**Background**

A consumer brand in pool care wants a cordless pool cleaning robot for owners of private pools, who dislike cables and hoses in the water. The brand will have it made under contract, 20,000 a year.

**Goals**

- Clean the floor, walls and waterline, and skim floating leaves, in pools of up to 150 m² and 3 m depth.
- Travel at 0.2 m/s and run for 2.5 hours on a charge.
- Draw at least 150 litres of water a minute through a clean filter.
- Take in leaves, and grit and seeds up to 8 mm. Hold back particles from 0.2 mm.
- Hold at least 3.5 litres, or 1 kg of wet debris, and be emptied without tools.
- Offer "off" and three cleaning programmes, set on the machine with wet hands.

**Constraints**

- At most 500 mm long, 400 mm wide and 250 mm high, to fit the brand's carton.
- At most 10 kg dry, so that one adult can carry it.
- Its handle must bear 180 N, the machine lifted full of water.
- Sealed to IP68 at 3 m. Use from 0 to 50 °C, in chlorinated water and full sun.
- No finger may reach a pump's moving parts, with the filter in or out (test finger of IEC 60335-1, 12 mm). The battery must meet IEC 62133-2.
- A service shop must be able to change the battery with ordinary screwdrivers.
- It needs no fixed equipment in the pool and mates with none.
- Factory cost at most 260 US dollars with battery, for a shelf price near 900.

Processes and suppliers are open.

## Design

## What the pool asks

- **Coverage:** two brushes side by side, 124 mm each, sweep 0.248 m × 0.2 m/s × 9,000 s = 446 m², three passes over 150 m².
- **Energy:** I budget a mean of 92 W, so 2.5 h needs 230 Wh.
- **Depth:** 3 m of water is 0.29 bar.
- **Lifting:** 180 N at the handle.
- **Climbing:** thrust must cover the weight under water plus drag, about ½ × 1,000 × 0.08 m² × 0.2² = 1.6 N.

## Four motors within 10 kg

| Choice | Taken | Rejected, and why |
|---|---|---|
| Travel | Two tracks | Four wheels: with axles 332 mm apart and the floor 15.5 mm up, a step's edge grounds the body. A track's run carries it over. |
| Brush drive | Geared from wheels and tracks | Two more gearmotors: 2 × 0.53 kg takes 9.0 kg past 10, and adds two sealed shafts to the cost |
| Pumps | Two, with 66 mm impellers | One of equal area is 93 mm across. Its 99 mm duct and the 52 mm knob tower need 151 mm in line; the crown has 140. |
| Dry housing | Moulded tub with four small steel seal carriers | Machined metal housing: dearer, for heat that comes mostly from the motors |

The dry unit fills the front, the filter basket the rear. The battery lies flat from 28.5 to 81.5 mm height, the pump motors stand above it to 141.5, and their ducts end at 192. With knob and cap the machine stands 226 mm high.

## Nearly weightless, then pressed on the wall

Eleven foam floats, about 2.25 litres at 0.15 g/cm³, lift 2.25 × 0.85 = 1.9 kg and leave about 0.3 kg under water. Ledges out to the side frames make the pumps draw under the whole floor. With the jets, I estimate 12 N against a wall. Weight 3 N, debris about 1 N and drag 1.6 N then need a friction of 5.6/12 = 0.47 from tracks and brushes together, since the fins take about 4 × 2 = 8 N of the 12. That is thin. With 1 kg of wet grit, about 5 N under water, it becomes 9.6/12 = 0.8. At the waterline, each 0.1 litre that emerges adds 1 N. The pull on the wall has to grow before release.

To skim, the robot backs up a wall and stays there, tail up, with a mouth about 60 × 22 mm at the surface. The user opens its gate beforehand. It doesn't roam the surface; that saves a ballast system.

## One ring gear for track and brush

Each gearmotor gives 0.6 N m at 134 rpm. A 12-tooth pinion in the wheel's 53-tooth ring gives 0.6 × 53/12 = 2.65 N m, about 2.5 after losses, at 30 rpm. A second pinion turns the front brush, which takes 0.2 × 53/12 = 0.9 N m. The remaining 1.6 N m at 64.5 mm is 25 N a side, against about 3 N needed. Grip, not torque, is the limit.

At the 5 N m peak the tooth force is 5,000/53 = 94 N. On a pinion tooth 7.5 mm wide that is 94/(7.5 × 2 × 0.245) = 26 MPa, against acetal's yield near 65; tooth fatigue needs a life test.

Front fins move at 0.60 m/s, three times the travel speed, so they scrub. Rear brushes share the idlers' shafts and nearly roll: they sweep but hardly scrub. I accept that for two motors fewer.

The track has 82 inner teeth and a row of guides. Stretched on by 1 %, it has no tensioner; how much pull creep leaves has to be worked out.

## Water through the basket

Debris enters a 24 × 120 mm floor slot, lifts a silicone flap and stays behind 180 micron polyester mesh. Moulded slots can't be made that fine. Nothing under the floor hangs lower than 10 mm above the ground. Two 3 mm weep holes drain the floor. Bare, they would let 3 mm grit past the basket to the pumps, so a patch of the same mesh is glued over each.

At 27 mm pitch and 2,800 rpm an impeller would move about 240 litres a minute without slip; it must deliver 75. I expect about 180 from both. The estimated 0.075 N m plus seal friction uses up the motor's 0.09 N m. All this is at 24 V: what pumps and tracks do at the battery's 22.2 V, and less as it empties, must be worked out before release.

With the basket out, 21 bars and three screw posts guard each duct's mouth all round. At 15° pitch, 41.5 mm from the axis, the bars leave 10.8 − 2.1 = 8.7 mm at their thin ends; the test finger is 12 mm thick. The front third needs them too: it lies about 75 mm in from the basket's well, and the test finger is 80 mm long. The six bars there narrow the mouth's free width from 195 to 180 mm. The outlet slats leave 5 mm, and about 7 mm at one corner beside the knob.

## Keeping the pool out

The cover squeezes a 3.5 mm cord into a 2.6 mm groove, by 26 %, under 16 screws. Depth presses it tighter. Each shaft passes two lip seals in a stainless carrier. A gearmotor loses about 20 − 8.4 = 12 W, which crosses the carrier's 4 mm land (580 mm²) with a 5 K drop.

Air sealed at 20 °C gains 0.10 bar at 50 °C, so a relief valve at 0.35 bar opens only if a cell gases.

Buttons would need holes or membranes. The knob instead carries a magnet past four Hall switches behind the wall, and a sprung ball holds its four settings. The spring is 316, since 304 may pit in chlorinated water.

## Lifting by the tail

The handle spans at most 221 mm. Taken as simply supported on two 2.5 mm walls 20 mm deep, it sees 180 × 221/4 ÷ 333 mm³ = 30 MPa; ASA yields near 45 at room temperature; the margin in hot sun is still to be worked out. With the machine level and the pull straight up, the two rear shell screws share 180 × 295/255 = 208 N. The mould's gates must keep weld lines out of the handle.

## Materials and processes

At 20,000 a year moulds pay for nearly every piece. They ask for even walls, draft and few slides.

| Pieces | Material | Process |
|---|---|---|
| Chassis, shell, flanks, trim, top cover, grille, knob, wheel caps, side covers, skimmer | ASA, for sun | Injection moulding |
| Lid, latch, visor, bezel, light strips | PC | Injection moulding |
| Tub, sealed cover, side frames | PP-GF30, for stiffness in water | Injection moulding; cover drilled and tapped |
| Wheels, idlers, pinions, bushes, retainers, centre supports | Acetal | Injection moulding |
| Tracks; brush sleeves | TPU; TPE | Injection moulding; fins then slit |
| Basket and its cover | PP | Moulded over die-cut mesh |
| Weep hole meshes | Polyester | Die-cut, glued in |
| Impellers; ducts, brush hubs | PA6-GF30; ABS | Injection moulding |
| Seal carriers | Stainless 316 | Investment casting, turning |
| Brush shafts | Stainless 316 | Sawn hexagon bar, turned, milled |
| Flaps, socket cap; gasket | Silicone; EPDM | Pressed |
| Floats; battery pad | Foam | Moulded; die-cut |
| Detent spring | Stainless 316 | Coiled |
| Two circuit boards | FR4 | Board assembly |

Bought: motors, the 22.2 V 10.4 Ah battery, sensors, lamps, seals, sockets, valve, magnet, detent ball, gate pins, desiccant and screws.

## Leads, assembly and service

Motor, battery, switch and charging leads stay in the dry room, in loops long enough to plug with the cover held above the tub. Only two cables leave it, through sealed sockets, each to a sensor and on to a lamp.

The unit is closed and leak-tested through the valve's port before impellers and ducts go on. Then it is screwed into the chassis, the finished top follows, and the running gear goes on from outside. To change the battery, pull off the socket cap, take out four shell screws, lift the top, unplug the sensors, lift off the brow float, remove the ducts and undo the rim. The tracks stay on.

## Check against the brief

| Target | Verdict |
|---|---|
| 500 × 400 × 250 mm | Met: 452 × 363 × 226 |
| 10 kg dry | 9.0 kg estimated; to be weighed |
| 0.2 m/s; 150 m² | Speed not shown: at 24 V and rated torque the wheel's 30.3 rpm moves 32 track teeth of 11.9 mm a turn, 0.19 m/s. A lighter load adds speed, 22.2 V and below takes some; if it stays short, the gearmotors must be faster. Coverage to be tested |
| Walls, waterline, skimming | To be tested; grip is thin, with grit aboard probably too little, and skimming happens only at the wall, which the buyer has yet to accept |
| 2.5 h | To be tested: 231 Wh/92 W = 2.51 h, no reserve, so the battery must grow or the draw fall. All motors at rating draw 111 W: 2.1 h |
| 150 l/min | To be tested, with all guard bars in place; about 180 expected at 24 V |
| 8 mm debris; 0.2 mm filter | Debris: 10 mm clear under the floor; pick-up to be tested. Filter: missed. The mesh is 180 micron, but gaps of about 0.6 mm round the inlet's collar and 0.4 mm at the skimmer's duct bypass it, as do the chassis' 0.3 mm joint with the shell, the 0.4 mm seam at the lid's front edge, up to 1.2 mm under that edge's ends, about 4 × 14 mm at each lid hinge, 0.3 mm where the skimmer's duct passes the chassis and the 0.4 mm gaps between chassis and side frames round the drive pinions' hubs; see below. |
| 3.5 litres, 1 kg | Volume met, about 3.9 litres. Drained, 1 kg puts 10 N on the catches, which hold an estimated 40 N. Undrained, the water alone weighs 38 N: they must be made stronger. |
| Emptying without tools; programmes | Met: latch and lift-out basket; off and three, at about 8 N on the knob's rim |
| 180 N handle | 30 MPa by hand; to be tested |
| IP68 at 3 m; 0 to 50 °C | To be tested |
| Chlorinated water, full sun | Not shown: chlorine attacks acetal and sun ages PC. Grades must be chosen and aged in both. |
| Finger safety | To be tested: gaps of at most 8.7 mm at the ducts' mouths and about 7 mm at the outlets, against the 12 mm test finger |
| IEC 62133-2 | To be certified with the pack |
| Battery change | Met, with screwdrivers |
| 260 dollars | Not costed; served by geared brushes, moulded housing and no tensioners |

Two more weak spots remain. The drive pinions' acetal hubs run in acetal bushes, a pair that wears faster and needs a life test. A rear brush that jams at peak drive loads its idler's seat to about acetal's yield, so the seat must be made longer, and the current limit must act at once.

Next comes a change that the model below doesn't have yet, and that holds up its release: close or screen every way that is left past the mesh to under 0.2 mm. Moulded gaps can't be held that tight, so each needs a soft lip or seal, whose shape and squeeze have to be worked out. Test with 0.2 mm grit, and check that the basket still seats by hand, the floor still drains and the air under the lid still gets out: about half a litre, it would float a robot that weighs 0.3 kg under water.

design.py (build123d, millimetres) builds the pieces and their assembly, and ends with product, the parts list, where each made piece names the folder of its shop programs. Its other words: bodies: what moves as one, the first standing still; joins: how the copies of a body hold; joints: a tree, each at 0 in the pose drawn; after: joints that move first; holds_by: the pair that keeps a setting, or hand, or load; stops: copies that meet at the end of a range; couples: gears, screws, belts and cables; followers: pushed along until they touch; rolls: how it runs on the floor; springs: their two ends; cables: drawn only; order: each copy with the way it comes from, and how far; show: about six seconds of the product at work; comes_out: pulls right out; along: threaded on before the wire is fixed; limbs: a latch, tab or flap that bends as part of its piece; yearly: how many are made in a year; spec: the ratings, loads, sizes and flows of such a product; drives: what moves each axis; tools: tool points with their payload. Part 1 of 4:

FILE: design.py
"""Cordless tracked pool cleaning robot. The front looks to -x, the left side is -y."""

import functools
import math
from bisect import bisect

from build123d import *


# ---------------------------------------------------------------- running gear
WHEEL_X, WHEEL_R = -151, 63                  # drive wheel's axis, and the radius over the track's ribs
IDLER_X, IDLER_R = 181, 40
WHEEL, IDLER = (WHEEL_X, WHEEL_R), (IDLER_X, IDLER_R)
WHEELBASE = math.dist(WHEEL, IDLER)
SLOPE = math.degrees(math.atan2(IDLER_R - WHEEL_R, IDLER_X - WHEEL_X))
TRACK_Y, TRACK_W = 140.5, 38
RIB_H, BELT_T, RIBS = 2, 3, 40
LUG_H, LUG_HALF, LUG_FLANK, LUGS = 3.5, 2.3, 12, 82    # the track's inner teeth; their flanks are too steep to ride up
LUG_ROWS = [(TRACK_Y, 144), (154.5, 174)]    # the wheels' plain bands run between a row of guides and the teeth, and keep the track on
GUIDE_HALF = 1.5                             # the guides stand between the teeth, so that both rows draw from the mould
TRACK_TIGHT = 1.5                            # the rims are so much larger than the moulded track: they stretch it by 1 %, to about 23 N
WHEEL_TEETH, IDLER_TEETH = 32, 20
RIM = RIB_H + BELT_T                         # from the tread down to the track's inner face
WHEEL_RIM, IDLER_RIM = (r - RIM + TRACK_TIGHT for r in (WHEEL_R, IDLER_R))
WHEEL_Y, WHEEL_W, WEB_Z, WEB_T = 142, 32, 21, 3
BAND = (LUG_ROWS[0][1] + 0.5 - WHEEL_Y, LUG_ROWS[1][0] - 0.5 - WHEEL_Y)
MODULE, RING_TEETH, PINION_TEETH, GEAR_W, BACKLASH = 2, 53, 12, 8, 0.4
RING_TIP, RING_ROOT = 51.8, 55.5             # shortened tips clear the small pinions
PINION_ROOT, PINION_STOUT = 10.1, 0.3        # the pinions' teeth have round roots, and are thicker than the ring's
MESH = MODULE * (RING_TEETH - PINION_TEETH) / 2
DRIVE_ANGLE = 20
BRUSH_Z, SCRUB = IDLER_R, 1.5                # the brushes' axes, and how far their fins reach below the stretched tracks
BRUSH_R, BRUSH_L, BRUSH_Y, FINS, SLEEVE_R, SLEEVE_T = BRUSH_Z + TRACK_TIGHT + SCRUB, 124, 3, 22, 27, 2.6
STAND = BRUSH_R - BRUSH_Z                    # heights are taken from the tracks' tread; the robot is placed on its unbent fins, so much higher, and its weight bends them
FIN_ROOT, FIN_TIP = 2.6, 1.9                 # thin enough to bend under about 2 N a brush, so that the tracks keep their grip
SLITS, SLIT_PITCH, SLIT_W, SLIT_H, FIN_BEVEL = 6, 18, 0.7, 5, 3
BRUSH_ANGLE = 180 + math.degrees(math.asin((WHEEL_R - BRUSH_Z) / MESH))
DRIVE, BRUSH = ((WHEEL_X + MESH * math.cos(math.radians(a)), WHEEL_R + MESH * math.sin(math.radians(a))) for a in (DRIVE_ANGLE, BRUSH_ANGLE))
SHAFT_D, SHAFT_FLAT, FLAT_L = 8, 3, 10       # all shafts: 8 mm with two flats 3 from the axis and an M4 end
SHAFT_HEX, SHAFT_Y, SHAFT_END, JOURNAL_D, JOURNAL_L, SHOULDER_Y = 9.525, 0.5, 155.5, 6, 8, 131.5    # 3/8 inch bar
HUB_L, HUB_FLANGE, HUB_KEYS, HUB_NOSE = 54, 2.5, 4, 5.5
HUB_WEB, HUB_VENT_D, HUB_VENT_R = 9, 7, 16   # the web's depth in the hub, and the holes in it through which a brush floods and drains
AXLE_D, BUSH_D, BUSH_L, BUSH_FLANGE = 16, 20, 7.5, 1.5
SMALL_BUSH_D, BUSH_KEY = 12, (1.3, 1.2, 2)   # a bush's key: height, half width, length
AXLE_END = 168
FRAME_Y, FRAME_T, PLATEAU_Y = 136, 3.5, 165
FRAME_SCREWS = [(-122, 36), (-139, 97), (-80, 30), (-80, 74), (116, 28), (116, 56)]    # (x, z)
FRAME_PILOTS = [FRAME_SCREWS[2], FRAME_SCREWS[4]]
PLATEAU_X = (84, 256)                        # along the line of the axes
HOOKS = [(96, 33.5), (244, 23.5)]            # the side cover's hooks, on that line and to each side of it
HOOK_W, HOOK_T, BARB, BARB_SLOPE = 12, 2.3, 0.8, 25
COVER_Y, COVER_H, COVER_T = 175.5, 6, 2.4
CAP_R, CAP_SPOKES, CAP_DISH, CAP_HUB_R, CAP_EYE_R = 51.7, 3, 3.5, 20, 9
SUPPORT_T, SUPPORT_FOOT, SUPPORT_REACH, SUPPORT_SCREW_Y, GUSSET_Z = 3.2, 2.5, 71, 12, 58

# ---------------------------------------------------------------- body
WALL = 2.5
DECK, RAKE, BOW = 176, 0.07, 900             # the deck's height at x = 0, its fall to the rear, the radius of nose and tail
# level, nose, tail, half width, front and rear corner radius
SHELL_ROWS = [(96, -202, 213, 136, 46, 58), (116, -201, 212.5, 135.7, 46, 58), (126, -194, 212.3, 135.5, 47, 58), (144, -179, 212, 135.2, 49, 58),
              (150, -174.5, 211.8, 135, 50, 58), (163, -167.5, 211, 133.3, 52, 58), (172, -162.5, 208.5, 130.4, 53, 57), (176, -160, 205, 128.4, 53, 56)]
DOME_ROWS = [(174, -158, 161.5, 126.4, 52, 34), (187.5, -151.5, 160.5, 117, 54, 36), (201, -115, 72, 119, 56, 52), (203, -32, 10, 24, 14, 14)]    # the control rows of a Bezier curve
SLOT_ROWS = [(122, 164.7, 187.5, 101, 4, 4), (164, 163.7, 189.5, 106, 5, 5), (172, 163.5, 193, 109, 5, 5), (177, 163.4, 199, 111, 5, 5)]    # the hand slot
SLOT_BOWS = dict(bow0=-BOW, bow1=350)
HEM = [(-230, 131), (-120, 114), (143, 114), (230, 147)]    # the shell's lower edge, (x, z)
WINDOW_LOW, WINDOW_HIGH, STRIP_LOW = 149, 172, 163
WINDOW = [(-220, WINDOW_LOW), (-120, WINDOW_LOW), (-72, 146), (-67, 148), (-61, STRIP_LOW), (-26, STRIP_LOW), (-22, WINDOW_HIGH), (-220, WINDOW_HIGH)]    # (x, level)
VISOR_DEPTH, VISOR_T, VISOR_LOW, VISOR_HIGH, VISOR_END, SEAT_T = 2.7, 2.3, 143, 169.5, -58, 4.4
BEZEL_HALF, BEZEL_LOW, BEZEL_R, NOTCH_HALF = (71, 82), 150.3, 6, (67.5, 72)
SENSOR_X, SENSOR_Y, SENSOR_Z, SENSOR_D, SENSOR_EAR = -152, 49, 173.2, 17, 14    # at its flange
DASHES, DASH_FIRST, DASH_PITCH, DASH_W, DASH_LEAN, STRIP_PULL = 7, 20, 11.8, 7.6, 2.6, 60
WELL_ROW = (6.3, 155.5, 119, 30.5, 34.5)     # the basket's opening in the deck
SEAM_X, LID_X = -5.5, -5.1                   # the top cover's rear edge and the lid's front edge
HINGE_X, HINGE_Y, HINGE_Z, HINGE_W, HINGE_D, HINGE_THROAT, LID_OPEN = 0.7, 45, 198.3, 14, 4, 3.6, 109
GRILLE_X, GRILLE_Y, SLATS, SLAT_Y, SLAT_PITCH, SLAT_W = (-87, -12), (14.5, 97.5), 6, 23, 13.2, 8.2
KNOB_X, KNOB_R, KNOB_TOP, TETHER_X = -94, 26, 221, -61
KNOB_DISH = (29.5, 0.7)                      # the sunk ring round the knob: radius, depth
COVER_SCREWS = [(-128, 82), (-72, 110), (-20, 110)]    # the first two also hold the visor
WELL_SCREW, SLOT_SCREW = (-90, 113, 124), (165.5, 94, 127.6)    # the shell's screws, (x, y, z of the joint): from below, and from above in the hand slot's ends
SHELL_SEAT, SLOT_BOSS = 3, 13.2              # the wall under their heads, and the length of the rear bosses
TRIM_X, TRIM_SCREWS = 153, [(198, 32, 139), (193, 86, 137)]
LATCH_X, LATCH_HALF = (149, 171.5), 44
LEG_X, LEG_Y, LEG_T, CATCH_Z = 166, (30, 42), 1.9, 144    # the latch's two legs
LEG_BARB, LEG_PLAY, LEG_RETURN, LATCH_BEND = 2.6, 0.3, 55, 5.6    # a barb's height, its play and the slope of its back; the lid's arc leaves it 1.7 mm of catch at 37 degrees
FLOOR_Z, CHASSIS_T = 14, 3
# height, nose, tail, half width, front and rear corner radius, bow of nose and tail
CHASSIS_ROWS = [(FLOOR_Z, -125.4, 121.5, 126, 10, 10, 4000, 4000), (66, -147.4, 143.5, 126.8, 14, 14, 4000, 4000), (85, -168, 158, 127.1, 30, 20, 1400, 1400),
                (133, -197, 171, 127.9, 44, 26, BOW, BOW)]
CHASSIS_RIM = [(-230, 135), (-120, 118), (154.5, 118), (230, 146.6)]
FLANK_ROWS = [(73, -200, 151.7, 132.2, 30, 19, 2400, 2400), (85, -200, 160.9, 132.2, 30, 23, 1400, 1400), (114, -200, 169.2, 135, 30, 29, 1050, 1050)]
FLANK_T, FLANK_X, FLANK_END, FLANK_SCREWS = 2.2, -98, 78, [(-40, 79), (92, 79)]
FLUTES, FLUTE_X, FLUTE_PITCH, FLUTE_LEAN = 15, -12, 7.5, 42
INLET_X, PORT_W, PORT_HALF, COLLAR_Z = 83, 24, 60, 30
SKIRT_X, SKIRT_T = (-118, 114), 2.6          # ledges out to the side frames: the pumps draw under the whole floor, which with their jets holds the robot on a wall with about 12 N
FLOAT_X, FLOAT_Y, FLOAT_Z, FLOAT_SQUEEZE = (-76, 2), (88.5, 102, 122), (46, 115.7, 156), 0.3
BROW_X, BROW_HALF, BROW_Z, CROWN_X, CROWN_HALF = -134, 112, 132, -148, 116    # the floats in nose and crown
FOAM = 0.15                                  # g/cm3. The floats leave 0.3 kg of weight under water, between the axles, and buoy 6 mm above the centre of mass
DRAIN_X, DRAIN_SUNK, WEEP = (-62, 30), 4, (-112, 40, 3)    # the drains lie above the floor, so that their flaps catch on nothing; two weep holes (x, y, d)
FLAP_W, FLAP_HALF, FLAP_T, FLAP_PEGS, PEG_D, PEG_BACK = 38, 65, 1.5, (-48, 0, 48), 3.6, 18
FLAP_ROOT, FLAP_RIB = -13, 2                 # where a flap bends, and the height of its ribs
MOUTH_Z, MOUTH_X, MOUTH_HALF, EAR_X, MOUTH_EAR, GATE_AXIS, GATE_OPEN = (88, 110), 178, 30, 169, 40, (173, 91.5), 90    # the skimmer
TONGUE_X, TONGUE_HALF, GATE_CAM, CAM_CORNER, GATE_BORE = 155, 11, 3.6, 1.5, (3.2, 9)    # the gate's detent, and the bores for its pins

# ---------------------------------------------------------------- basket
BASKET_T, BASKET_TOP, MESH_T = 2, 172.5, 0.3
BASKET_ROWS = [(23, 9.5, 118.5, 115.5, 28, 16), (72, 8.6, 140.5, 116.4, 29, 24), (175, 7, 154, 118.3, 30, 35)]
CHIMNEY_Z, BAR_W = 45, 5
BASKET_RIB_X, BASKET_RIB_Y, GRIP_X, GRIP_HALF, GRIP_W, GRIP_H = (53, 91), (-50, 0, 50), 71, 63, 25, 9
COVER_RIB = [(28, 0.2), (52, 9), (92, 9), (115.8, 4)]    # the height of the cover's two cross ribs, (y, height)

# ---------------------------------------------------------------- sealed unit, all
BOX_T, TUB_Z, RIM_Z = 3.5, 23, 130
TUB_X, TUB_HALF, TUB_R, FLANGE_W, FLANGE_T = (-146, -12.5), 89, 10, 11, 5
TUB_CHAMFER = [(-144, 70), (-124.1, TUB_Z)]
TUB_FEET, FOOT_Z = [(-106, 62), (-30, 62)], 16.2
GASKET_D, GROOVE_W, GROOVE_H = 3.5, 4.6, 2.6
RIM_SCREWS = [(-153, 16), (-153, 50), (-5.5, 16), (-5.5, 50), (-149, 89.7), (-76, 96), (-46, 96), (-12.5, 92.5)]
RIM_RIB_X, RIM_RIB_Y = (-139, -84), 88       # a rib holds the cover on the gasket above each drive's collar, where no screw has room
LID_Z = RIM_Z + BOX_T
MOTOR_D, GEARMOTOR_L, PUMP_MOTOR_L, MOTOR_PCD, MOTOR_PILOT, MOTOR_SHAFT = 42, 84, 57, 28, 22, 25
MOTOR_Y, MOTOR_TURN, COLLAR_BORE, COLLAR_D, CARRIER_PCD, CARRIER_T = 97, 12, 47, 56, 65, 4
SPIGOT_D, SPIGOT_BORE, SPIGOT_L, CARRIER_WEB, CARRIER_BOSS, CARRIER_LAND, CARRIER_PLATE, CARRIER_HOLES = 46.7, 42.8, 3, 11.2, 20.4, 35, 2.6, (3.2, 3.9)
MOTOR_SOCKET, SOCKET_BACK = (18, 5, 6), (9, 4.5)    # sunk in each motor's side; how far from the tail of gearmotor and pump motor
SEAL_D, SEAL_W, SEAL_Z, ORING_D, ORING_CORD, REBATE = 16, 5, (1.8, 9), 46, 2, (52.2, 1.5)    # lip seal 8 x 16 x 5, O-ring 46 x 2 in the collar's rebate
PUMP_X, PUMP_Y, PUMP_Z = -47, 54, 141.5
IMPELLER_R, BLADES, BLADE_RISE, BLADE_T = 33, 4, 3.6, 2.4
BLADE_HALF, BLADE_EDGE = (4.6, 14), 0.8      # half a blade's width at root and tip, and the land that its edges thin to
DUCT_R, DUCT_Z, DUCT_TOP, VANE_Z, DUCT_EAR_R, DUCT_EARS = 34, 159, 192, 23, 44, (60, 180, 300)
GUARD_R, GUARD_W, GUARD_Z, GUARD_PITCH = (37.3, 41.5), 2.6, 137.2, 15    # bars 8 apart, all round the mouth, against a finger from the basket's well
BATTERY_X, BATTERY_HALF, BATTERY_Z = (-89, -19), 81, (28.5, 81.5)    # 24 cells 18.4 x 65 in three nested layers, 156.4 x 50.3, with the protection board across their ends
PAD, PAD_T, PAD_SQUEEZE, KEEPER_Y = (50, 56, 4), 5, 1.5, 20
SACHET = (11, 70, 29.3)                      # stands in a pocket, under the gearmotors
JACK_X, JACK_Z, VENT_X = -124, 138, -132.5    # the sensors' sockets and the relief valve
BOARD_X, BOARD_HALF, BOARD_Z, BOARD_T, BOARD_SCREWS = (-139, -75), 80, 116, 1.6, [(-134, 75), (-80, 75), (-134, 12)]
PLUG_X, DRIVE_PLUG_Y, PUMP_PLUG_Y, SENSOR_PLUG_X, TOWER_PLUG, SWITCH_PLUG_X = -83, 28, 58, -117, (-100, 9), 10    # the boards' sockets
KNOB_Z, KNOB_FLOOR, KNOB_TURN, MODES = 196, 211, 90, 4
TOWER_R, POST_D, DETENT_R, BALL_D = 25.9, 24, 18.6, 5
RAMP, RAMP_W, RAMP_SUNK = 40, 2, 0.7         # the detent's ramps: slope, width, and how far under the tower's shoulder two of them would meet
SWITCH_Z, SWITCH_R, SWITCH_HOLE, SWITCH_SCREW_R, SWITCH_SCREWS = 187.2, 20, 13, 15, (135, 315)

# ---------------------------------------------------------------- shapes that several pieces use


def tan(degrees):
    return math.tan(math.radians(degrees))


def polar(radius, degrees, centre=(0, 0)):
    return centre[0] + radius * math.cos(math.radians(degrees)), centre[1] + radius * math.sin(math.radians(degrees))


def deck_z(x, level=DECK):
    """Height at x of a plane that lies parallel to the deck."""
    return level - RAKE * x


def ring(level, x0, x1, half, r0, r1, bow0=BOW, bow1=BOW, rake=RAKE):
    """An outline seen from above: front and rear bowed (or straight, with a bow of 0), sides straight, corners round. It lies at `level` at x = 0 and falls by `rake`."""
    cos = 1 / math.hypot(1, rake)
    plane = Plane((0, 0, level), x_dir=(1, 0, -rake), z_dir=(rake, 0, 1))
    edges, corners = [], []
    for tip, r, bow, way in ((x0 / cos, r0, bow0, 1), (x1 / cos, r1, bow1, -1)):
        spread = math.asin((half - r) / (bow - r)) if bow else 0
        cx = tip + way * (bow - (bow - r) * math.cos(spread))
        at = lambda turn, side: Vector(cx - way * r * math.cos(turn), side * (half - r + r * math.sin(turn)))
        edges.append(Edge.make_three_point_arc(at(spread, -way), Vector(tip, 0), at(spread, way)) if bow else Edge.make_line(at(0, -way), at(0, way)))
        edges += [Edge.make_three_point_arc(*(at(t, side) for t in (spread, spread / 2 + math.pi / 4, math.pi / 2)[:: side * way])) for side in (way, -way)]
        corners.append(cx)
    top, bottom = (Edge.make_line((corners[i], s * half), (corners[1 - i], s * half)) for i, s in ((0, 1), (1, -1)))
    return plane * Wire([edges[0], edges[1], top, edges[5], edges[3], edges[4], bottom, edges[2]])


def between(rows, at):
    """The row at `at`, on curves that pass through all rows and never overshoot them."""
    keys = [r[0] for r in rows]
    rates = [[(v - u) / (k1 - k0) for u, v in zip(a, b)] for a, b, k0, k1 in zip(rows, rows[1:], keys, keys[1:])]
    slopes = [rates[0], *([2 * p * q / (p + q) if p * q > 0 else 0 for p, q in zip(a, b)] for a, b in zip(rates, rates[1:])), rates[-1]]
    k = min(max(bisect(keys, at) - 1, 0), len(rows) - 2)
    h = keys[k + 1] - keys[k]
    t = (at - keys[k]) / h
    return [(1 + 2 * t) * (1 - t) ** 2 * a + t * (1 - t) ** 2 * h * p + t * t * (3 - 2 * t) * b + t * t * (t - 1) * h * q
            for a, b, p, q in zip(rows[k], rows[k + 1], slopes[k], slopes[k + 1])]


def shell_row(level, depth=0.0):
    """The body shell's outline at a level, `depth` under its skin."""
    row, low, high = (between(SHELL_ROWS, min(level + d, DECK)) for d in (0, -3, 3))
    x0, x1, half = (depth * math.hypot(1, min(abs(high[i] - low[i]) / 6, 0.8)) for i in (1, 2, 3))
    return level, row[1] + x0, row[2] - x1, row[3] - half, row[4] - half, row[5] - half


@functools.cache
def shell_body(depth=0.0):
    return Solid.make_loft([ring(*shell_row(level, depth)) for level in range(SHELL_ROWS[0][0], DECK + 1, 5)])


def shell_band(outer, inner, low, high):
    """What lies between two depths under the shell's skin, from one level to another."""
    return (shell_body(outer) & layer(low, high)) - shell_body(inner)


@functools.cache
def dome(depth=0.0):
    """The crown that top cover and lid share, `depth` under its skin. Its foot lies below the deck."""
    bezier = lambda t: [(1 - t) ** 3 * a + 3 * t * (1 - t) ** 2 * b + 3 * t * t * (1 - t) * c + t ** 3 * d for a, b, c, d in zip(*DOME_ROWS)]
    rings = []
    for i in range(11):
        row, low, high = (bezier(i / 10 + d) for d in (0, -0.01, 0.01))
        lean = [math.atan2(high[0] - low[0], abs(high[k] - low[k])) for k in (1, 2, 3)]
        x0, x1, half = (depth * math.sin(a) for a in lean)
        rings.append(ring(row[0] - depth * math.cos(lean[2]), row[1] + (x0 + half) / 2, row[2] - (x1 + half) / 2, row[3] - half, row[4] - half, row[5] - half))
    return Solid.make_loft(rings)


def dome_z(x, y, depth=0.0):
    return max(point.Z for point, _ in dome(depth).find_intersection_points(Axis((x, y, 0), (0, 0, 1))))


def stack(rows, **words):
    """A solid with straight flanks from one outline to the next."""
    return Solid.make_loft([ring(*row, **words) for row in rows], ruled=True)


def across(points, y0=-200, y1=200):
    """A side profile of (x, z) points, drawn out across the robot."""
    return Solid.extrude(Face(Wire.make_polygon([(x, y0, z) for x, z in points])), (0, y1 - y0, 0))


def layer(low, high):
    """All that lies between two levels parallel to the deck."""
    return across([(-260, deck_z(-260, low)), (260, deck_z(260, low)), (260, deck_z(260, high)), (-260, deck_z(-260, high))])


def under(line, lift=0.0):
    """All that lies under a side line of (x, z) points."""
    return across([*((x, z + lift) for x, z in line), (line[-1][0], -30), (line[0][0], -30)])


def box(x0, x1, y0, y1, z0, z1):
    return Solid.make_box(abs(x1 - x0), abs(y1 - y0), abs(z1 - z0), Plane((min(x0, x1), min(y0, y1), min(z0, z1))))


def peg(at, diameter, length, way=(0, 0, 1), draft=0.75):
    """A round boss or core pin that narrows along `way`."""
    plane = Plane(at, z_dir=way)
    return Solid.make_cone(diameter / 2, diameter / 2 - length * tan(draft), length, plane) if draft else Solid.make_cylinder(diameter / 2, length, plane)


def pad(x0, x1, y0, y1, z0, z1, r=0.0, draft=1.0, plane=Plane.XY):
    """A block with round corners that narrows from z0 to z1."""
    wires = []
    for z, less in ((z0, 0), (z1, abs(z1 - z0) * tan(draft))):
        a, b, c, d = min(x0, x1) + less, max(x0, x1) - less, min(y0, y1) + less, max(y0, y1) - less
        wire = Wire.make_polygon([(a, c, z), (b, c, z), (b, d, z), (a, d, z)])
        wires.append(plane * (Face(wire).fillet_2d(max(r - less, 0.3), wire.vertices()).outer_wire() if r else wire))
    return Solid.make_loft(wires, ruled=True)


def turned(points, at=(0, 0, 0)):
    """A half section of (radius, z) points, revolved about an upright axis."""
    return Solid.revolve(Face(Wire.make_polygon([(at[0] + r, at[1], at[2] + z) for r, z in points])), 360, Axis(at, (0, 0, 1)))


def pilot(at, screw, depth, way=(0, 0, -1)):
    """The cored hole for a thread-forming screw."""
    return peg(Vector(at) - Vector(way) * 0.2, 0.8 * screw, depth + 0.2, way, 0.6)


def tapered(outlines, z0, z1):
    """A solid from one polygon at z0 to a like one at z1."""
    return Solid.make_loft([Wire.make_polygon([(*point, z) for point in outline]) for outline, z in zip(outlines, (z0, z1))], ruled=True)


def belt_outline(front, rear, z=0.0):
    """The outline round drive wheel and idler, with x along the line of their axes."""
    slope = math.degrees(math.asin((front - rear) / WHEELBASE))
    a, b, c, d = (Vector(*polar(r, way * (90 - slope), (x, 0)), z) for r, x, way in ((front, 0, 1), (front, 0, -1), (rear, WHEELBASE, -1), (rear, WHEELBASE, 1)))
    return Wire([Edge.make_three_point_arc(a, (-front, 0, z), b), Edge.make_line(b, c), Edge.make_three_point_arc(c, (WHEELBASE + rear, 0, z), d), Edge.make_line(d, a)])


def belt_body(*rows):
    """A solid through belt outlines; each row is (how far inside the track's tread, z)."""
    return Solid.make_loft([belt_outline(WHEEL_R - less, IDLER_R - less, z) for less, z in rows], ruled=True)


def gear_face(teeth, root, tip, thicker):
    """Involute teeth between two radii, 20 degrees pressure angle, the first on +x. A root inside the base circle is fully round."""
    pitch = MODULE * teeth / 2
    base = pitch * math.cos(math.radians(20))
    involute = lambda r: math.degrees(math.tan(math.acos(min(base / r, 1))) - math.acos(min(base / r, 1)))
    half = lambda r: 90 / teeth + math.degrees(thicker / 2 / pitch) + involute(pitch) - involute(r)
    low, edges = max(root, base), []
    for i in range(teeth):
        at = lambda r, side, turn=i * 360 / teeth: polar(r, turn + side * half(r))
        edges += [Edge.make_three_point_arc(*(at(r, side) for r in (low, (low + tip) / 2, tip))) for side in (-1, 1)]
        edges.append(Edge.make_line(at(tip, -1), at(tip, 1)))
        edges.append(Edge.make_three_point_arc(at(low, 1), polar(root, (i + 0.5) * 360 / teeth), at(low, -1, (i + 1) * 360 / teeth)))
    return Face(Wire(edges))


def flat_bore(z0, z1):
    """The seat of an 8 mm shaft with flats toward +x and -x; its mouth, at z0, leads in."""
    grip, r, flat = z1 - 6.8, SHAFT_D / 2 + 0.03, SHAFT_FLAT + 0.08
    flats = [(flat + 0.2, z0), (flat, grip), (flat, z1)]
    return turned([(0, z0), (r + 0.2, z0), (r, grip), (r, z1), (0, z1)]) & across(flats + [(-x, z) for x, z in reversed(flats)])


def bush_key(diameter, play=0.0):
    """The key under a bush's flange, toward +x, or with `play` its notch."""
    high, half, long = (size + play for size in BUSH_KEY)
    return box(diameter / 2 - 0.8, diameter / 2 + high, -half, half, 0, -long)


def hexagon(across_flats):
    return [polar(across_flats / math.sqrt(3), 60 * i) for i in range(6)]


def both(points):
    """Each (x, y) and its twin on the other side."""
    return [(x, side * y) for x, y in points for side in (-1, 1)]


def twins(*points):
    """Each (x, y, z) and its twin on the other side."""
    return [(x, side * y, z) for x, y, z in points for side in (-1, 1)]


# ---------------------------------------------------------------- running gear; each piece's z points out of the robot's side


def track_places(count, inside, shift=0.0):
    """Evenly spaced places round the track, `inside` its tread; y points outward."""
    front, rear = WHEEL_R - RIB_H - BELT_T / 2, IDLER_R - RIB_H - BELT_T / 2
    lean = math.asin((WHEEL_R - IDLER_R) / WHEELBASE)
    wrap, run = front * (math.pi / 2 + lean), WHEELBASE * math.cos(lean)
    half, places = wrap + run + rear * (math.pi / 2 - lean), []
    for i in range(count):
        s = (i + shift) * 2 * half / count
        way, s = (1, s) if s <= half else (-1, 2 * half - s)
        along = min(max(s - wrap, 0) / run, 1)
        angle = math.degrees(math.pi - min(s, wrap) / front - max(s - wrap - run, 0) / rear)
        point = polar(WHEEL_R + along * (IDLER_R - WHEEL_R) - inside, way * angle, (along * WHEELBASE, 0))
        places.append(Location(point, way * angle - 90))
    return places


def make_track():
    """Drawn as moulded; it is stretched on over the wheels."""
    flank = (LUG_H + 0.5) * tan(LUG_FLANK)
    with BuildPart() as track:
        with BuildSketch():
            add(Face(belt_outline(WHEEL_R - RIB_H, IDLER_R - RIB_H)))
            with Locations(track_places(RIBS, 0)):
                Polygon((-4.4, -RIB_H - 0.6), (4.4, -RIB_H - 0.6), (2, 0), (-2, 0), align=None)
            add(Face(belt_outline(WHEEL_R - RIM, IDLER_R - RIM)), mode=Mode.SUBTRACT)
        extrude(amount=TRACK_W)
        for (start, end), half, shift in zip(LUG_ROWS, (GUIDE_HALF, LUG_HALF), (0.5, 0)):
            with BuildSketch(Plane.XY.offset(start - TRACK_Y)):
                with Locations(track_places(LUGS, RIM, shift)):
                    Polygon((-half, -LUG_H), (half, -LUG_H), (half + flank, 0.5), (-half - flank, 0.5), align=None)
            extrude(amount=end - start)
    return track.part


def lug_groove(radius):
    """One of a rim's grooves for the track's inner teeth; it opens outward."""
    low, half = radius - LUG_H - 0.3, LUG_HALF + 0.55
    mouth = half + (LUG_H + 1.3) * tan(LUG_FLANK)
    outline = lambda more: [(low - more, -half - more), (radius + 1, -mouth - more), (radius + 1, mouth + more), (low - more, half + more)]
    return tapered([outline(0), outline(0.25)], BAND[1], WHEEL_W + 0.1)


BUSH_ENDS = (Rot(180, 0, 0), Pos(0, 0, WEB_Z + WEB_T))    # the two bushes in a wheel's hub


def make_drive_wheel():
    rim, inner, hub, web, gear = WHEEL_RIM, 52.3, BUSH_D / 2, WEB_Z + WEB_T, BAND[0] + GEAR_W
    with BuildPart() as wheel:
        with BuildSketch(Plane.XZ):
            Polygon((RING_TIP, BAND[0]), (rim - 0.15, BAND[0]), (rim, BAND[1]), (rim - 0.25, WHEEL_W), (inner + 0.1, WHEEL_W), (inner - 0.5, WHEEL_W - 1.2), (inner, WHEEL_W - 2),
                    (inner - 0.1, web), (hub, web), (hub, web - BUSH_L - 0.3), (hub - 0.6, web - BUSH_L - 0.3), (hub - 0.7, web / 2), (hub - 0.6, BUSH_L + 0.3),
                    (hub, BUSH_L + 0.3), (hub, 0), (hub + 2.8, 0), (hub + 3.1, WEB_Z), (RING_TIP - 0.2, WEB_Z), (RING_TIP, gear), align=None)    # the bead holds the cap
        revolve(axis=Axis.Z)
        with BuildSketch():
            add(gear_face(RING_TEETH, RING_TIP - 0.2, RING_ROOT, PINION_STOUT + BACKLASH))
            Circle(BUSH_D, mode=Mode.SUBTRACT)
        extrude(amount=gear, mode=Mode.SUBTRACT)
        with PolarLocations(0, RING_TEETH):    # pockets behind the tooth gaps thin the rim
            add(tapered([[(51, less - 2.1), (53.1 - less, less - 1.5), (53.1 - less, 1.5 - less), (51, 2.1 - less)] for less in (0, 0.25)], gear, WEB_Z), mode=Mode.SUBTRACT)
        with PolarLocations(0, WHEEL_TEETH):
            add(lug_groove(rim), mode=Mode.SUBTRACT)
        with BuildSketch(Plane.XY.offset(WEB_Z)) as windows:
            with PolarLocations(0, 4, 45):
                Polygon((17, 0), (41, -21), (48, 0), (41, 21), align=None)
            fillet(windows.vertices(), 5)
        extrude(amount=WEB_T, mode=Mode.SUBTRACT)
        with PolarLocations(0, 4):
            add([pad(19, inner + 0.5, y - 0.9, y + 0.9, web, web + 3) for y in (-5, 5)])
        add([end * bush_key(BUSH_D, 0.1) for end in BUSH_ENDS], mode=Mode.SUBTRACT)
    return wheel.part


def make_idler():
    rim, web = IDLER_RIM, SHAFT_END - WHEEL_Y
    with BuildPart() as idler:
        with BuildSketch(Plane.XZ):
            Polygon((rim - 3, BAND[0]), (rim - 0.15, BAND[0]), (rim, BAND[1]), (rim - 0.25, WHEEL_W), (rim - 6.3, WHEEL_W), (rim - 6.55, web + WALL), (2.2, web + WALL), (2.2, web), (0, web),
                    (0, -0.6), (7, -0.6), (7.2, web), (rim - 6.6, web), (rim - 6.5, BAND[1] - 2.8), (rim - 3.1, BAND[1] - 2.8), align=None)
        revolve(axis=Axis.Z)
        with PolarLocations(0, IDLER_TEETH):
            add(lug_groove(rim), mode=Mode.SUBTRACT)
        with PolarLocations(0, 6):
            add(pad(8, rim - 6, -1, 1, web + WALL, web + 12, draft=0.75))
        with PolarLocations(19, 6, 30):
            Cylinder(4.5, 2 * WHEEL_W, mode=Mode.SUBTRACT)
        add(flat_bore(web - FLAT_L, web), mode=Mode.SUBTRACT)
        add(turned([(0, -1), (4.9, -1), (4.4, 0), (4.3, web - FLAT_L), (0, web - FLAT_L)]), mode=Mode.SUBTRACT)
    return idler.part


PINION_Y, PINION_W, PINION_NECK = WHEEL_Y + BAND[0] - 0.5, GEAR_W - 0.5, BAND[0] + 0.1    # the neck reaches down to the bush


def pinion_face():
    return gear_face(PINION_TEETH, PINION_ROOT, MODULE * (PINION_TEETH / 2 + 1), PINION_STOUT)


def make_drive_pinion():
    """Its long hub runs in a bush of the side frame. It floats on the flats of the gearmotor's shaft, under the head of the shaft's screw,
    and rocks there by 1.5 degrees: so it takes up 0.5 mm between motor and bush."""
    end, r, flat = MOTOR_Y + MOTOR_SHAFT - PINION_Y - 0.4, SHAFT_D / 2 + 0.07, SHAFT_FLAT + 0.08
    mouth = end + 0.4 - FLAT_L
    flares = [(0.45, mouth), (0.07, mouth + 0.5), (0, (mouth + end) / 2), (0.07, end)]
    with BuildPart() as pinion:
        extrude(pinion_face(), PINION_W, (0, 0, 1))
        add(peg((0, 0, 0), AXLE_D + 2, PINION_NECK, (0, 0, -1)))
        add(peg((0, 0, -PINION_NECK), AXLE_D, -PINION_NECK - mouth, (0, 0, -1), 0.7))
        add(turned([(0, end), (4.7, end), (5, 2.5), (6.4, 2.5), (6.5, PINION_W), (0, PINION_W)]), mode=Mode.SUBTRACT)
        add(turned([(0, mouth), *((r + more, z) for more, z in flares), (0, end)]) & across([(way * (flat + more), z) for way in (1, -1) for more, z in flares[::way]]), mode=Mode.SUBTRACT)
    return pinion.part


def make_brush_pinion():
    seat, web = SHAFT_END - PINION_Y, PINION_W - 3.2
    with BuildPart() as pinion:
        extrude(pinion_face(), PINION_W, (0, 0, 1))
        add([peg((0, 0, PINION_W), 13, seat + WALL - PINION_W, draft=1), peg((0, 0, 0), SMALL_BUSH_D + 4.4, PINION_NECK, (0, 0, -1))])
        add(flat_bore(web - 0.3, seat), mode=Mode.SUBTRACT)
        add(turned([(0, -PINION_NECK), (6.7, -PINION_NECK), (6.6, web), (0, web)]), mode=Mode.SUBTRACT)
        Cylinder(2.2, 2 * WHEEL_W, mode=Mode.SUBTRACT)
    return pinion.part


def bush(bore, outside, length):
    """A flanged acetal bush, pressed in along -z. Its key keeps it from turning, and what runs on its flange keeps it in."""
    r0, r1 = bore / 2, outside / 2 + 0.04
    with BuildPart() as part:
        with BuildSketch(Plane.XZ):
            Polygon((r0, 0.4 - length), (r0 + 0.4, -length), (r1 - 0.4, -length), (r1, 0.6 - length), (r1, 0), (r1 + 2, 0), (r1 + 2, BUSH_FLANGE), (r0 + 0.4, BUSH_FLANGE), (r0, BUSH_FLANGE - 0.4), align=None)
        revolve(axis=Axis.Z)
        add(bush_key(outside))
    return part.part


def make_wheel_bush():
    return bush(AXLE_D + 0.25, BUSH_D, BUSH_L)


def make_shaft_bush():
    return bush(SHAFT_D + 0.2, SMALL_BUSH_D, BUSH_L)


def make_retainer():
    with BuildPart() as retainer:
        with BuildSketch(Plane.XZ):
            Polygon((1.95, 0), (17, 0), (17, 2.2), (16.2, 3), (1.95, 3), align=None)
        revolve(axis=Axis.Z)
    return retainer.part


def make_wheel_cap():
    """Dished, with a ringed hub and three spokes; its skirt snaps behind the bead in the wheel's rim. z = 0 is the wheel's outer face."""
    top, t, skirt = COVER_Y + COVER_H - WHEEL_Y - WHEEL_W, 2, WEB_Z + WEB_T + 3 - WHEEL_W
    floor = top - CAP_DISH
    with BuildPart() as cap:
        with BuildSketch(Plane.XZ):
            Polygon((0, floor + 1.3), (CAP_EYE_R - 1, floor + 1.2), (CAP_EYE_R, floor + 1.7), (CAP_HUB_R - 3.6, floor + 1.6), (CAP_HUB_R - 3, floor + 2.1), (CAP_HUB_R - 1.5, floor + 2.1),
                    (CAP_HUB_R, floor + 0.6), (CAP_R - 6, floor), (CAP_R - 3.2, top - 0.4), (CAP_R - 2.6, top), (CAP_R - 0.8, top),
                    (CAP_R - 0.15, top - 0.8), (CAP_R, -1.9), (CAP_R + 0.5, -1.95), (CAP_R + 0.5, -2.8), (CAP_R - 0.3, skirt), (CAP_R - 1.6, skirt),
                    (CAP_R - 1.8, floor - 0.5), (CAP_R - 5.5, floor - t), (CAP_HUB_R - 0.5, floor + 0.6 - t), (CAP_HUB_R - 2, floor + 1.6 - t), (0, floor + 1.3 - t), align=None)
        revolve(axis=Axis.Z)
        with PolarLocations(0, CAP_SPOKES):
            add(tapered([[(CAP_HUB_R + 1, -2.8), (CAP_R - 2, -2.8), (CAP_R - 2, 2.8), (CAP_HUB_R + 1, 2.8)],
                         [(CAP_HUB_R + 4, -1.5), (CAP_R - 2, -1.5), (CAP_R - 2, 1.5), (CAP_HUB_R + 4, 1.5)]], floor - 0.2, top - 0.6) - peg((0, 0, -9), 2 * CAP_R, 9 + floor - 0.1, draft=0))
    return cap.part


def make_side_cover():
    """Alike on both sides, since it is symmetric about the line of the axes. It carries no load from the track; its steep barbs let go when it is prised off."""
    gap, catch = RIM + 0.6, PLATEAU_Y - WALL - COVER_Y - 0.1
    with BuildPart() as cover:
        add(belt_body((gap, 0), (gap + 0.1, COVER_H - 1.8), (gap + 0.6, COVER_H - 0.6), (gap + 1.8, COVER_H)))
        add(belt_body((gap + 2, -1), (gap + 2.2, COVER_H - COVER_T)), mode=Mode.SUBTRACT)
        add(peg((0, 0, COVER_H + 0.1), 2 * CAP_R + 1.8, COVER_H + 1, (0, 0, -1)), mode=Mode.SUBTRACT)
        for x, y in both(HOOKS):
            way, root = math.copysign(1, y), COVER_H - COVER_T
            outline = [(-HOOK_T - 0.1, root), (-HOOK_T + 0.2, catch - 3.4), (-0.6, catch - 3.4), (BARB, catch - 1), (BARB, catch - BARB * tan(BARB_SLOPE)), (0, catch), (0, -1), (BARB, -0.3), (BARB + 0.1, root)]
            add(Solid.make_loft([Wire.make_polygon([(x + end * (HOOK_W / 2 + 0.012 * (z - catch)), y + way * u, z) for u, z in outline]) for end in (-1, 1)], ruled=True))
            add(pad(x - 8, x + 8, y - way * 9, y - way * 7.2, root, PLATEAU_Y - COVER_Y))    # stands on the frame
    return cover.part


def run_half(x):
    """Half the height that is free between the track's runs, x along the line of the axes."""
    return WHEEL_R - RIM - LUG_H - 1.5 - x * (WHEEL_R - IDLER_R) / WHEELBASE


def plateau(less, z0, z1):
    """The side frame's raised box between the wheels, or what lies `less` inside it."""
    corners = ((PLATEAU_X[0], 1, -1), (PLATEAU_X[1], -1, -1), (PLATEAU_X[1], -1, 1), (PLATEAU_X[0], 1, 1))
    return tapered([[(x + way * d, side * (run_half(x) - d)) for x, way, side in corners] for d in (less, less + 0.02 * (z1 - z0))], z0, z1)


def make_side_float():
    """Closed-cell foam, pressed into the side frame's box."""
    with BuildPart() as foam:
        add(plateau(WALL - FLOAT_SQUEEZE, 0, PLATEAU_Y - FRAME_Y - WALL - 3.7))
    return foam.part


@functools.cache
def make_side_frame():
    """The left one: x and y are the robot's x and z. It carries the stub axle, three bushes and the side cover."""
    line, bushes = Location(WHEEL, SLOPE), ((DRIVE, BUSH_D), (BRUSH, SMALL_BUSH_D), (IDLER, SMALL_BUSH_D))
    top, axle, shoulder = PLATEAU_Y - FRAME_Y, AXLE_END - FRAME_Y, WHEEL_Y - BUSH_FLANGE - 0.3 - FRAME_Y
    stop = FRAME_Y - BRUSH_Y - BRUSH_L + HUB_NOSE - 0.5
    with BuildPart() as frame:
        add(line * belt_body((RIM + 0.5, 0), (RIM + 0.7, FRAME_T)))
        add(line * plateau(0, FRAME_T, top))
        for side in (-1, 1):    # skids behind the track's runs
            rail = lambda less: [(x, side * (run_half(x) - u)) for x, u in ((46, less), (WHEELBASE - 27, less), (WHEELBASE - 27, 2.6 - less), (46, 2.6 - less))]
            add(line * (tapered([rail(0.1), rail(0.5)], FRAME_T, top - 2) - [peg((x, 0, top), 2 * r + 5, top, (0, 0, -1)) for x, r in ((0, WHEEL_RIM), (WHEELBASE, IDLER_RIM))]))
        add(line * plateau(WALL, 0, top - WALL), mode=Mode.SUBTRACT)
        add([line * box(x - HOOK_W / 2 - 0.4, x + HOOK_W / 2 + 0.4, y + math.copysign(0.05, y), y - math.copysign(HOOK_T + BARB + 0.5, y), top - 4, top + 1) for x, y in both(HOOKS)], mode=Mode.SUBTRACT)
        add(turned([(0, 0), (12, 0), (12, shoulder), (AXLE_D / 2, shoulder), (AXLE_D / 2 - 0.25, axle - 0.6), (AXLE_D / 2 - 0.8, axle), (0, axle)], (*WHEEL, 0)))
        add(turned([(0, 0), (5.2, 0), (5, axle - 17), (0, axle - 17)], (*WHEEL, 0)), mode=Mode.SUBTRACT)
        add(turned([(3.9, axle - 14.5), (5.2, axle - 14.5), (5.4, axle), (3.7, axle)], (*WHEEL, 0)), mode=Mode.SUBTRACT)
        add(pilot((*WHEEL, axle), 3.5, 18), mode=Mode.SUBTRACT)
        add([Location(WHEEL, angle) * pad(15, 44, -1.2, 1.2, FRAME_T, FRAME_T + 10) for angle in (50, 95, 135, 170, 260, 295, 345)])
        add(turned([(15, FRAME_T), (17.4, FRAME_T), (17.2, FRAME_T + 10), (15.2, FRAME_T + 10)], (*WHEEL, 0)))
        add(peg((*DRIVE, 0), BUSH_D + 6, FRAME_Y - CHASSIS_ROWS[2][3] - 0.3, (0, 0, -1)))    # it shuts the chassis' hole round the pinion's hub, but for a gap of 0.4 mm
        add([turned([(0, 0), (9, 0), (8.8, -stop), (6.3, -stop), (SMALL_BUSH_D / 2, FRAME_T - BUSH_L), (0, FRAME_T - BUSH_L)], (*at, 0)) for at in (BRUSH, IDLER)])    # the brushes' end stops
        add([pad(124, IDLER_X - 4, IDLER_R + y - 1.2, IDLER_R + y + 1.2, 0, -5.5) for y in (-7, 7)])
        front, (x, y) = FRAME_PILOTS    # a round socket and two cheeks go over bosses of the chassis
        add(peg((*front, 0), 13.6, 3, (0, 0, -1)) - turned([(0, 0), (4.65, 0), (4.7, -2.5), (5.2, -3), (0, -3)], (*front, 0)))
        add([pad(x - 4, x + 4, y + side * 4.65, y + side * 6.8, 0, -3, draft=3) for side in (-1, 1)])
        for at, bore in (*bushes, *((at, 4.5) for at in FRAME_SCREWS)):
            with Locations((*at, FRAME_T - 10)):
                Cylinder(bore / 2, 20, mode=Mode.SUBTRACT)
        add([Pos(*at, FRAME_T) * bush_key(bore, 0.1) for at, bore in bushes], mode=Mode.SUBTRACT)
    return frame.part


def make_side_frame_right():
    with BuildPart() as frame:
        add(make_side_frame())
        mirror(about=Plane.XZ, mode=Mode.REPLACE)
    return frame.part


SLEEVE_BORE, SLEEVE_DRAFT, BORE_DRAFT = SLEEVE_R - SLEEVE_T, 0.55, 0.85


def sleeve_blank():
    less = BRUSH_L / 2 * tan(SLEEVE_DRAFT)

    def outline(z, thin):
        points = [(Location((0, 0), i * 360 / FINS) * Location((r - thin, y))).position for i in range(FINS)
                  for r, y in ((SLEEVE_R, thin - FIN_ROOT / 2), (BRUSH_R, thin - FIN_TIP / 2), (BRUSH_R, FIN_TIP / 2 - thin), (SLEEVE_R, FIN_ROOT / 2 - thin))]
        return Wire.make_polygon([(p.X, p.Y, z) for p in points])

    with BuildPart() as sleeve:
        add(Solid.make_loft([outline(-BRUSH_L / 2, less), outline(0, 0), outline(BRUSH_L / 2, less)], ruled=True))    # the fins taper to both ends
        add([turned([(BRUSH_R - FIN_BEVEL - 1, way * (BRUSH_L / 2 + 0.5)), (BRUSH_R + 1, way * (BRUSH_L / 2 + 0.5)), (BRUSH_R + 1, way * (BRUSH_L / 2 - FIN_BEVEL - 1.5))]) for way in (-1, 1)], mode=Mode.SUBTRACT)
        add(turned([(0, -BRUSH_L / 2), (SLEEVE_BORE, -BRUSH_L / 2), (SLEEVE_BORE - BRUSH_L / 2 * tan(BORE_DRAFT), 0), (SLEEVE_BORE, BRUSH_L / 2), (0, BRUSH_L / 2)]), mode=Mode.SUBTRACT)
        with PolarLocations(0, HUB_KEYS):
            add([pad(SLEEVE_BORE - 2.6, SLEEVE_BORE + 0.5, -1.6, 1.6, 0, way * (BRUSH_L / 2 - 14), draft=SLEEVE_DRAFT) for way in (-1, 1)])
    return sleeve.part


def make_brush_sleeve():
    """Its fins are slit across, so that they follow the floor in short tabs."""
    with BuildPart() as sleeve:
        add(sleeve_blank())
        with Locations([(0, 0, (i - (SLITS - 1) / 2) * SLIT_PITCH - SLIT_W / 2) for i in range(SLITS)]):
            add(turned([(BRUSH_R - SLIT_H, 0), (BRUSH_R + 1, 0), (BRUSH_R + 1, SLIT_W), (BRUSH_R - SLIT_H, SLIT_W)]), mode=Mode.SUBTRACT)
    return sleeve.part


def make_brush_hub():
    """One goes into each end of a sleeve, along -z. Slots take the sleeve's keys, the hexagon takes the shaft, and the nose keeps the brush in its place."""
    mouth, tip, web = SLEEVE_BORE - 0.04, SLEEVE_BORE - 0.04 - HUB_L * tan(BORE_DRAFT), -HUB_WEB
    with BuildPart() as hub:
        with BuildSketch(Plane.XZ):
            Polygon((0, -HUB_NOSE), (7.5, -HUB_NOSE), (7.6, web), (mouth - 2.2, web), (mouth - 2, 0), (mouth, 0), (tip + 0.02, 2 - HUB_L), (tip - 0.6, -HUB_L), (tip - 1.5, -HUB_L), (tip - 2, web - HUB_FLANGE),
                    (7.6, web - HUB_FLANGE), (7.3, web - 24), (0, web - 24), align=None)
        revolve(axis=Axis.Z)
        with PolarLocations(0, HUB_KEYS):
            add(pad(SLEEVE_BORE - 4, SLEEVE_R, -2.1, 2.1, -HUB_L - 1, -13, draft=SLEEVE_DRAFT), mode=Mode.SUBTRACT)
        with PolarLocations(0, HUB_KEYS, 45):
            add(pad(6.5, tip - 1, -0.9, 0.9, web - HUB_FLANGE, web - 18, draft=SLEEVE_DRAFT))
        with PolarLocations(HUB_VENT_R, HUB_KEYS):
            add(peg((0, 0, web), HUB_VENT_D, HUB_FLANGE, (0, 0, -1), 1), mode=Mode.SUBTRACT)
        add(tapered([hexagon(SHAFT_HEX + 0.1), hexagon(SHAFT_HEX + 0.66)], web - 24, -HUB_NOSE), mode=Mode.SUBTRACT)
    return hub.part


def make_brush_float():
    """Closed-cell foam on the shaft, shut in between a brush's two hubs."""
    with BuildPart() as foam:
        with BuildSketch(Plane.XZ):
            Polygon((6, -28.8), (21, -28.8), (21.4, 0), (21, 28.8), (6, 28.8), (5.6, 0), align=None)
        revolve(axis=Axis.Z)
    return foam.part


SHAFT_L = SHAFT_END - SHAFT_Y
SHAFT_CHAMFER, SHOULDER_R, TAP_DRILL, TAP_DEPTH, DRILL_DEPTH = 0.5, 4.7, 3.3, 9, 12


def make_brush_shaft():
    """Hexagon bar with a journal at each end; the outer one has the flats and the M4 hole for pinion or idler."""
    shoulder, journal, edge = SHOULDER_Y - SHAFT_Y, SHAFT_D / 2, SHAFT_CHAMFER
    with BuildPart() as shaft:
        with BuildSketch():
            Polygon(*hexagon(SHAFT_HEX), align=None)
        extrude(amount=SHAFT_L)
        with BuildSketch(Plane.XZ):
            Polygon((0, 0), (JOURNAL_D / 2 - edge, 0), (JOURNAL_D / 2, edge), (JOURNAL_D / 2, JOURNAL_L), (SHOULDER_R, JOURNAL_L), (SHOULDER_R + 1, JOURNAL_L + 1),
                    (SHOULDER_R + 1, shoulder - 1), (SHOULDER_R, shoulder), (journal, shoulder), (journal, SHAFT_L - edge), (journal - edge, SHAFT_L), (0, SHAFT_L), align=None)
        revolve(axis=Axis.Z, mode=Mode.INTERSECT)
        add([box(way * SHAFT_FLAT, way * 6, -6, 6, SHAFT_L - FLAT_L - 0.5, SHAFT_L) for way in (-1, 1)], mode=Mode.SUBTRACT)
        add(turned([(0, 0), (2, 0), (2, -TAP_DEPTH), (TAP_DRILL / 2, -TAP_DEPTH), (TAP_DRILL / 2, -DRILL_DEPTH), (0, -DRILL_DEPTH - 1)], (0, 0, SHAFT_L)), mode=Mode.SUBTRACT)
    return shaft.part


def make_centre_support():
    """Carries the inner journals of two brushes; x runs from the brushes toward its foot under the chassis, y is up. Its web bears on the chassis' slope."""
    (z0, _, x0, *_), (z1, _, x1, *_) = CHASSIS_ROWS[:2]
    slope = lambda z: (IDLER_X - x0 - (x1 - x0) * (z - z0) / (z1 - z0) - 0.15, z - BRUSH_Z)
    foot, heel = FLOOR_Z - BRUSH_Z, SUPPORT_REACH + 7
    sole = foot - SUPPORT_FOOT
    with BuildPart() as support:
        with BuildSketch():
            Polygon((-3.5, -7), (48, sole - 3), (SUPPORT_REACH, sole - 3), (heel, sole - 0.5), (heel, foot), slope(FLOOR_Z), slope(GUSSET_Z), (-2, 7.6), align=None)
            Circle(8)
        extrude(amount=SUPPORT_T / 2, both=True)
        add([peg((0, 0, 0), 13, SHAFT_Y + JOURNAL_L - 0.5, (0, 0, way)) for way in (-1, 1)])
        add([tapered([[(42, sole - 0.15), (heel, sole - 0.15), (heel, foot), (42, foot)],
                      [(SUPPORT_REACH - 7, sole + 0.1), (heel - 1, sole + 0.1), (heel - 1, foot - 0.2), (SUPPORT_REACH - 7, foot - 0.2)]], 0, way * (SUPPORT_SCREW_Y + 6)) for way in (-1, 1)])
        Cylinder(JOURNAL_D / 2 + 0.15, 30, mode=Mode.SUBTRACT)
        add([peg((SUPPORT_REACH, foot - 4, z), 3.9, 5, (0, 1, 0), 0) for z in (-SUPPORT_SCREW_Y, SUPPORT_SCREW_Y)], mode=Mode.SUBTRACT)
    return support.part


# ---------------------------------------------------------------- body; these pieces are drawn in place


def chassis_body(depth=0.0):
    """The chassis' outside, or the room `depth` inside it."""
    rows = []
    for k, (z, x0, x1, half, r0, r1, *bows) in enumerate(CHASSIS_ROWS):
        low, high = CHASSIS_ROWS[max(k - 1, 0)], CHASSIS_ROWS[min(k + 1, len(CHASSIS_ROWS) - 1)]
        front, rear = (depth * math.hypot(1, (high[i] - low[i]) / (high[0] - low[0])) for i in (1, 2))
        sunk = depth * (k == 0)
        rows.append((z + sunk + bool(depth) * (high[0] == z), x0 + front - 0.42 * sunk, x1 - rear + 0.42 * sunk, half - depth, r0 - depth, r1 - depth, *bows))
    return stack(rows, rake=0)


def port(x, z0, z1):
    """The six slots of a drain."""
    return [pad(x + way * 1.2, x + way * PORT_W / 2, y - 18, y + 18, z0, z1, 3, 0) for y in (-42, 0, 42) for way in (-1, 1)]

def drain_recess(x, more=0.0):
    """The hollow in the floor that takes a drain's flap, or the hump over it."""
    front = x - PEG_BACK - 4.5
    return pad(front - 1 - more, front + FLAP_W + 2 + more, -FLAP_HALF - 1.5 - more, FLAP_HALF + 1.5 + more, FLOOR_Z + more / 2, FLOOR_Z + DRAIN_SUNK + more, 4 + more, 5)


def side_holes(way):
    """The chassis' holes toward one side: for the screws of frame and flank, and for the drive pinion's hub."""
    inward = (0, -way, 0)
    return [*(pilot((x, way * FRAME_Y, z), 3.5, 10.5, inward) for x, z in FRAME_SCREWS), *(pilot((x, way * (FLANK_ROWS[0][3] - FLANK_T), z), 2.9, 8, inward) for x, z in FLANK_SCREWS),
            peg((DRIVE[0], way * 130, DRIVE[1]), AXLE_D + 2, 8, inward)]


def rear_holes():
    """The chassis' window for the skimmer's mouth, and the holes for its screws."""
    return [pad(-MOUTH_HALF - 3.25, MOUTH_HALF + 3.25, MOUTH_Z[0] - 2.85, MOUTH_Z[1] + 2.85, 172, 148, 2.75, 0.6, Plane.YZ),
            *(pilot((EAR_X, y, sum(MOUTH_Z) / 2), 3.5, 14, (-1, 0, 0)) for y in (-MOUTH_EAR, MOUTH_EAR))]


def support_screws():
    return both([(BRUSH[0] + SUPPORT_REACH, SUPPORT_SCREW_Y), (IDLER_X - SUPPORT_REACH, SUPPORT_SCREW_Y)])


def make_chassis():
    floor, side = FLOOR_Z + CHASSIS_T, CHASSIS_ROWS[0][3] - 1
    with BuildPart() as chassis:
        add(chassis_body() & under(CHASSIS_RIM))
        add(shell_body(WALL + 0.3) & (under(CHASSIS_RIM) - under(CHASSIS_RIM, -CHASSIS_T)) & box(-250, TRIM_X - 0.3, -150, 150, 0, 200))    # the lip shuts the joint with the shell
        add([peg((x, way * side, z), 9.2, FRAME_Y - side, (0, way, 0)) for x, z in FRAME_SCREWS for way in (-1, 1)])
        add([peg((x, way * side, z), 8, FLANK_ROWS[0][3] - FLANK_T - side, (0, way, 0)) for x, z in FLANK_SCREWS for way in (-1, 1)])
        add([peg((150, y, sum(MOUTH_Z) / 2), 8.5, EAR_X - 150, (1, 0, 0)) for y in (-MOUTH_EAR, MOUTH_EAR)])
        add([Solid.extrude(Face(Wire.make_polygon([(SKIRT_X[0], way * y, FLOOR_Z + z) for y, z in ((side, 0), (FRAME_Y - 0.3, 0), (FRAME_Y - 0.3, SKIRT_T - 0.2), (side, SKIRT_T))])),
                           (SKIRT_X[1] - SKIRT_X[0], 0, 0)) for way in (-1, 1)])
        for x, y, z in twins(SLOT_SCREW):    # bosses under the hand slot's ends
            waist = z - 5.5
            add(turned([(0, z - SLOT_BOSS), (4.7, z - SLOT_BOSS), (4.8, waist), (4.7, z), (0, z)], (x, y, 0)))
            add(pad(x - 7, x, y - 4.7, y + 4.7, waist, z - SLOT_BOSS) & under(CHASSIS_RIM))
            add(pilot((x, y, z), 4.2, SLOT_BOSS), mode=Mode.SUBTRACT)
        add(chassis_body(CHASSIS_T) & under(CHASSIS_RIM, 0.2), mode=Mode.SUBTRACT)
        for x, y, z in twins(WELL_SCREW):    # wells for the shell's front screws
            depth = z - FLOOR_Z
            add(peg((x, y, FLOOR_Z), 13.6 + 2 * depth * tan(0.6), depth, draft=0.6) & (chassis_body(1) + box(-200, 200, -130, 130, 120, 200)))
            add([peg((x, y, FLOOR_Z - 1), 9 + 2 * depth * tan(0.6), depth + 1 - SHELL_SEAT, draft=0.6), peg((x, y, z - 4), 4.6, 5, draft=0)], mode=Mode.SUBTRACT)
        collar = lambda less, z0, z1, draft: pad(INLET_X - 25 + less, INLET_X + 17 - less, less - 67, 67 - less, z0, z1, 5 - less, draft)
        add(collar(0, floor, COLLAR_Z, 1.5) - collar(2, COLLAR_Z, floor, 0.75))
        add([drain_recess(x, CHASSIS_T) for x in DRAIN_X])
        add([drain_recess(x) for x in DRAIN_X], mode=Mode.SUBTRACT)
        add([pad(16, 112, y - 1, y + 1, floor, BASKET_ROWS[0][0]) for y in (-100, -78, 78, 100)])    # the basket stands on these
        add([pad(-116, -4, y - 1, y + 1, floor, TUB_Z - 1) for y in (-78, 78)])
        add([peg((x, y, floor), 13.4, 3) for x, y in both(TUB_FEET)])
        add([peg((x, y, floor + 3), 9.6, floor + 3 - FOOT_Z, (0, 0, -1), 4) for x, y in both(TUB_FEET)], mode=Mode.SUBTRACT)
        for way in (-1, 1):    # a float's pocket: two cheeks and a ledge
            add([pad(x, x + out * 3.2, way * 110, way * (side + 0.5), floor, FLOAT_Z[1] - 25, draft=0.6) for x, out in zip(FLOAT_X, (-1, 1))])
            add(pad(sum(FLOAT_X) / 2 - 1.2, sum(FLOAT_X) / 2 + 1.2, way * FLOAT_Y[1], way * side, floor, FLOAT_Z[0], draft=0.6))
        add([peg((x, y, floor), 7.5, 5.5) for x, y in support_screws()])
        add([pilot((x, y, FLOOR_Z), 3.5, CHASSIS_T + 5.5, (0, 0, 1)) for x, y in support_screws()], mode=Mode.SUBTRACT)
        add(pad(INLET_X - PORT_W / 2, INLET_X + PORT_W / 2, -PORT_HALF, PORT_HALF, FLOOR_Z, floor, 6, 0), mode=Mode.SUBTRACT)
        add([slot for x in DRAIN_X for slot in port(x, FLOOR_Z, floor + DRAIN_SUNK)], mode=Mode.SUBTRACT)
        with Locations(*[(x - PEG_BACK, y, FLOOR_Z + DRAIN_SUNK) for x in DRAIN_X for y in FLAP_PEGS], *[(x, y, FLOOR_Z) for x, y in both(TUB_FEET)]):
            Cylinder(PEG_D / 2 + 0.1, 2 * CHASSIS_T, mode=Mode.SUBTRACT)
        add([peg((x, y, FLOOR_Z), d, CHASSIS_T, draft=0) for x, y, d in twins(WEEP)], mode=Mode.SUBTRACT)
        add(side_holes(-1) + side_holes(1) + rear_holes(), mode=Mode.SUBTRACT)
    return chassis.part


def make_body_float():
    """Closed-cell foam beside the tub, whose rim keeps it down. x and y are the robot's x and z, z points inward."""
    (inner, step, outer), (low, shoulder, top), half = FLOAT_Y, FLOAT_Z, (FLOAT_X[1] - FLOAT_X[0]) / 2 + FLOAT_SQUEEZE + 0.6
    with BuildPart() as foam:
        add(pad(-half, half, low, top, 0, outer - step, 4))
        add(pad(0.5 - half, half - 0.5, low + 0.5, shoulder + 0.3, outer - step, outer - inner, 3.5))
    return foam.part
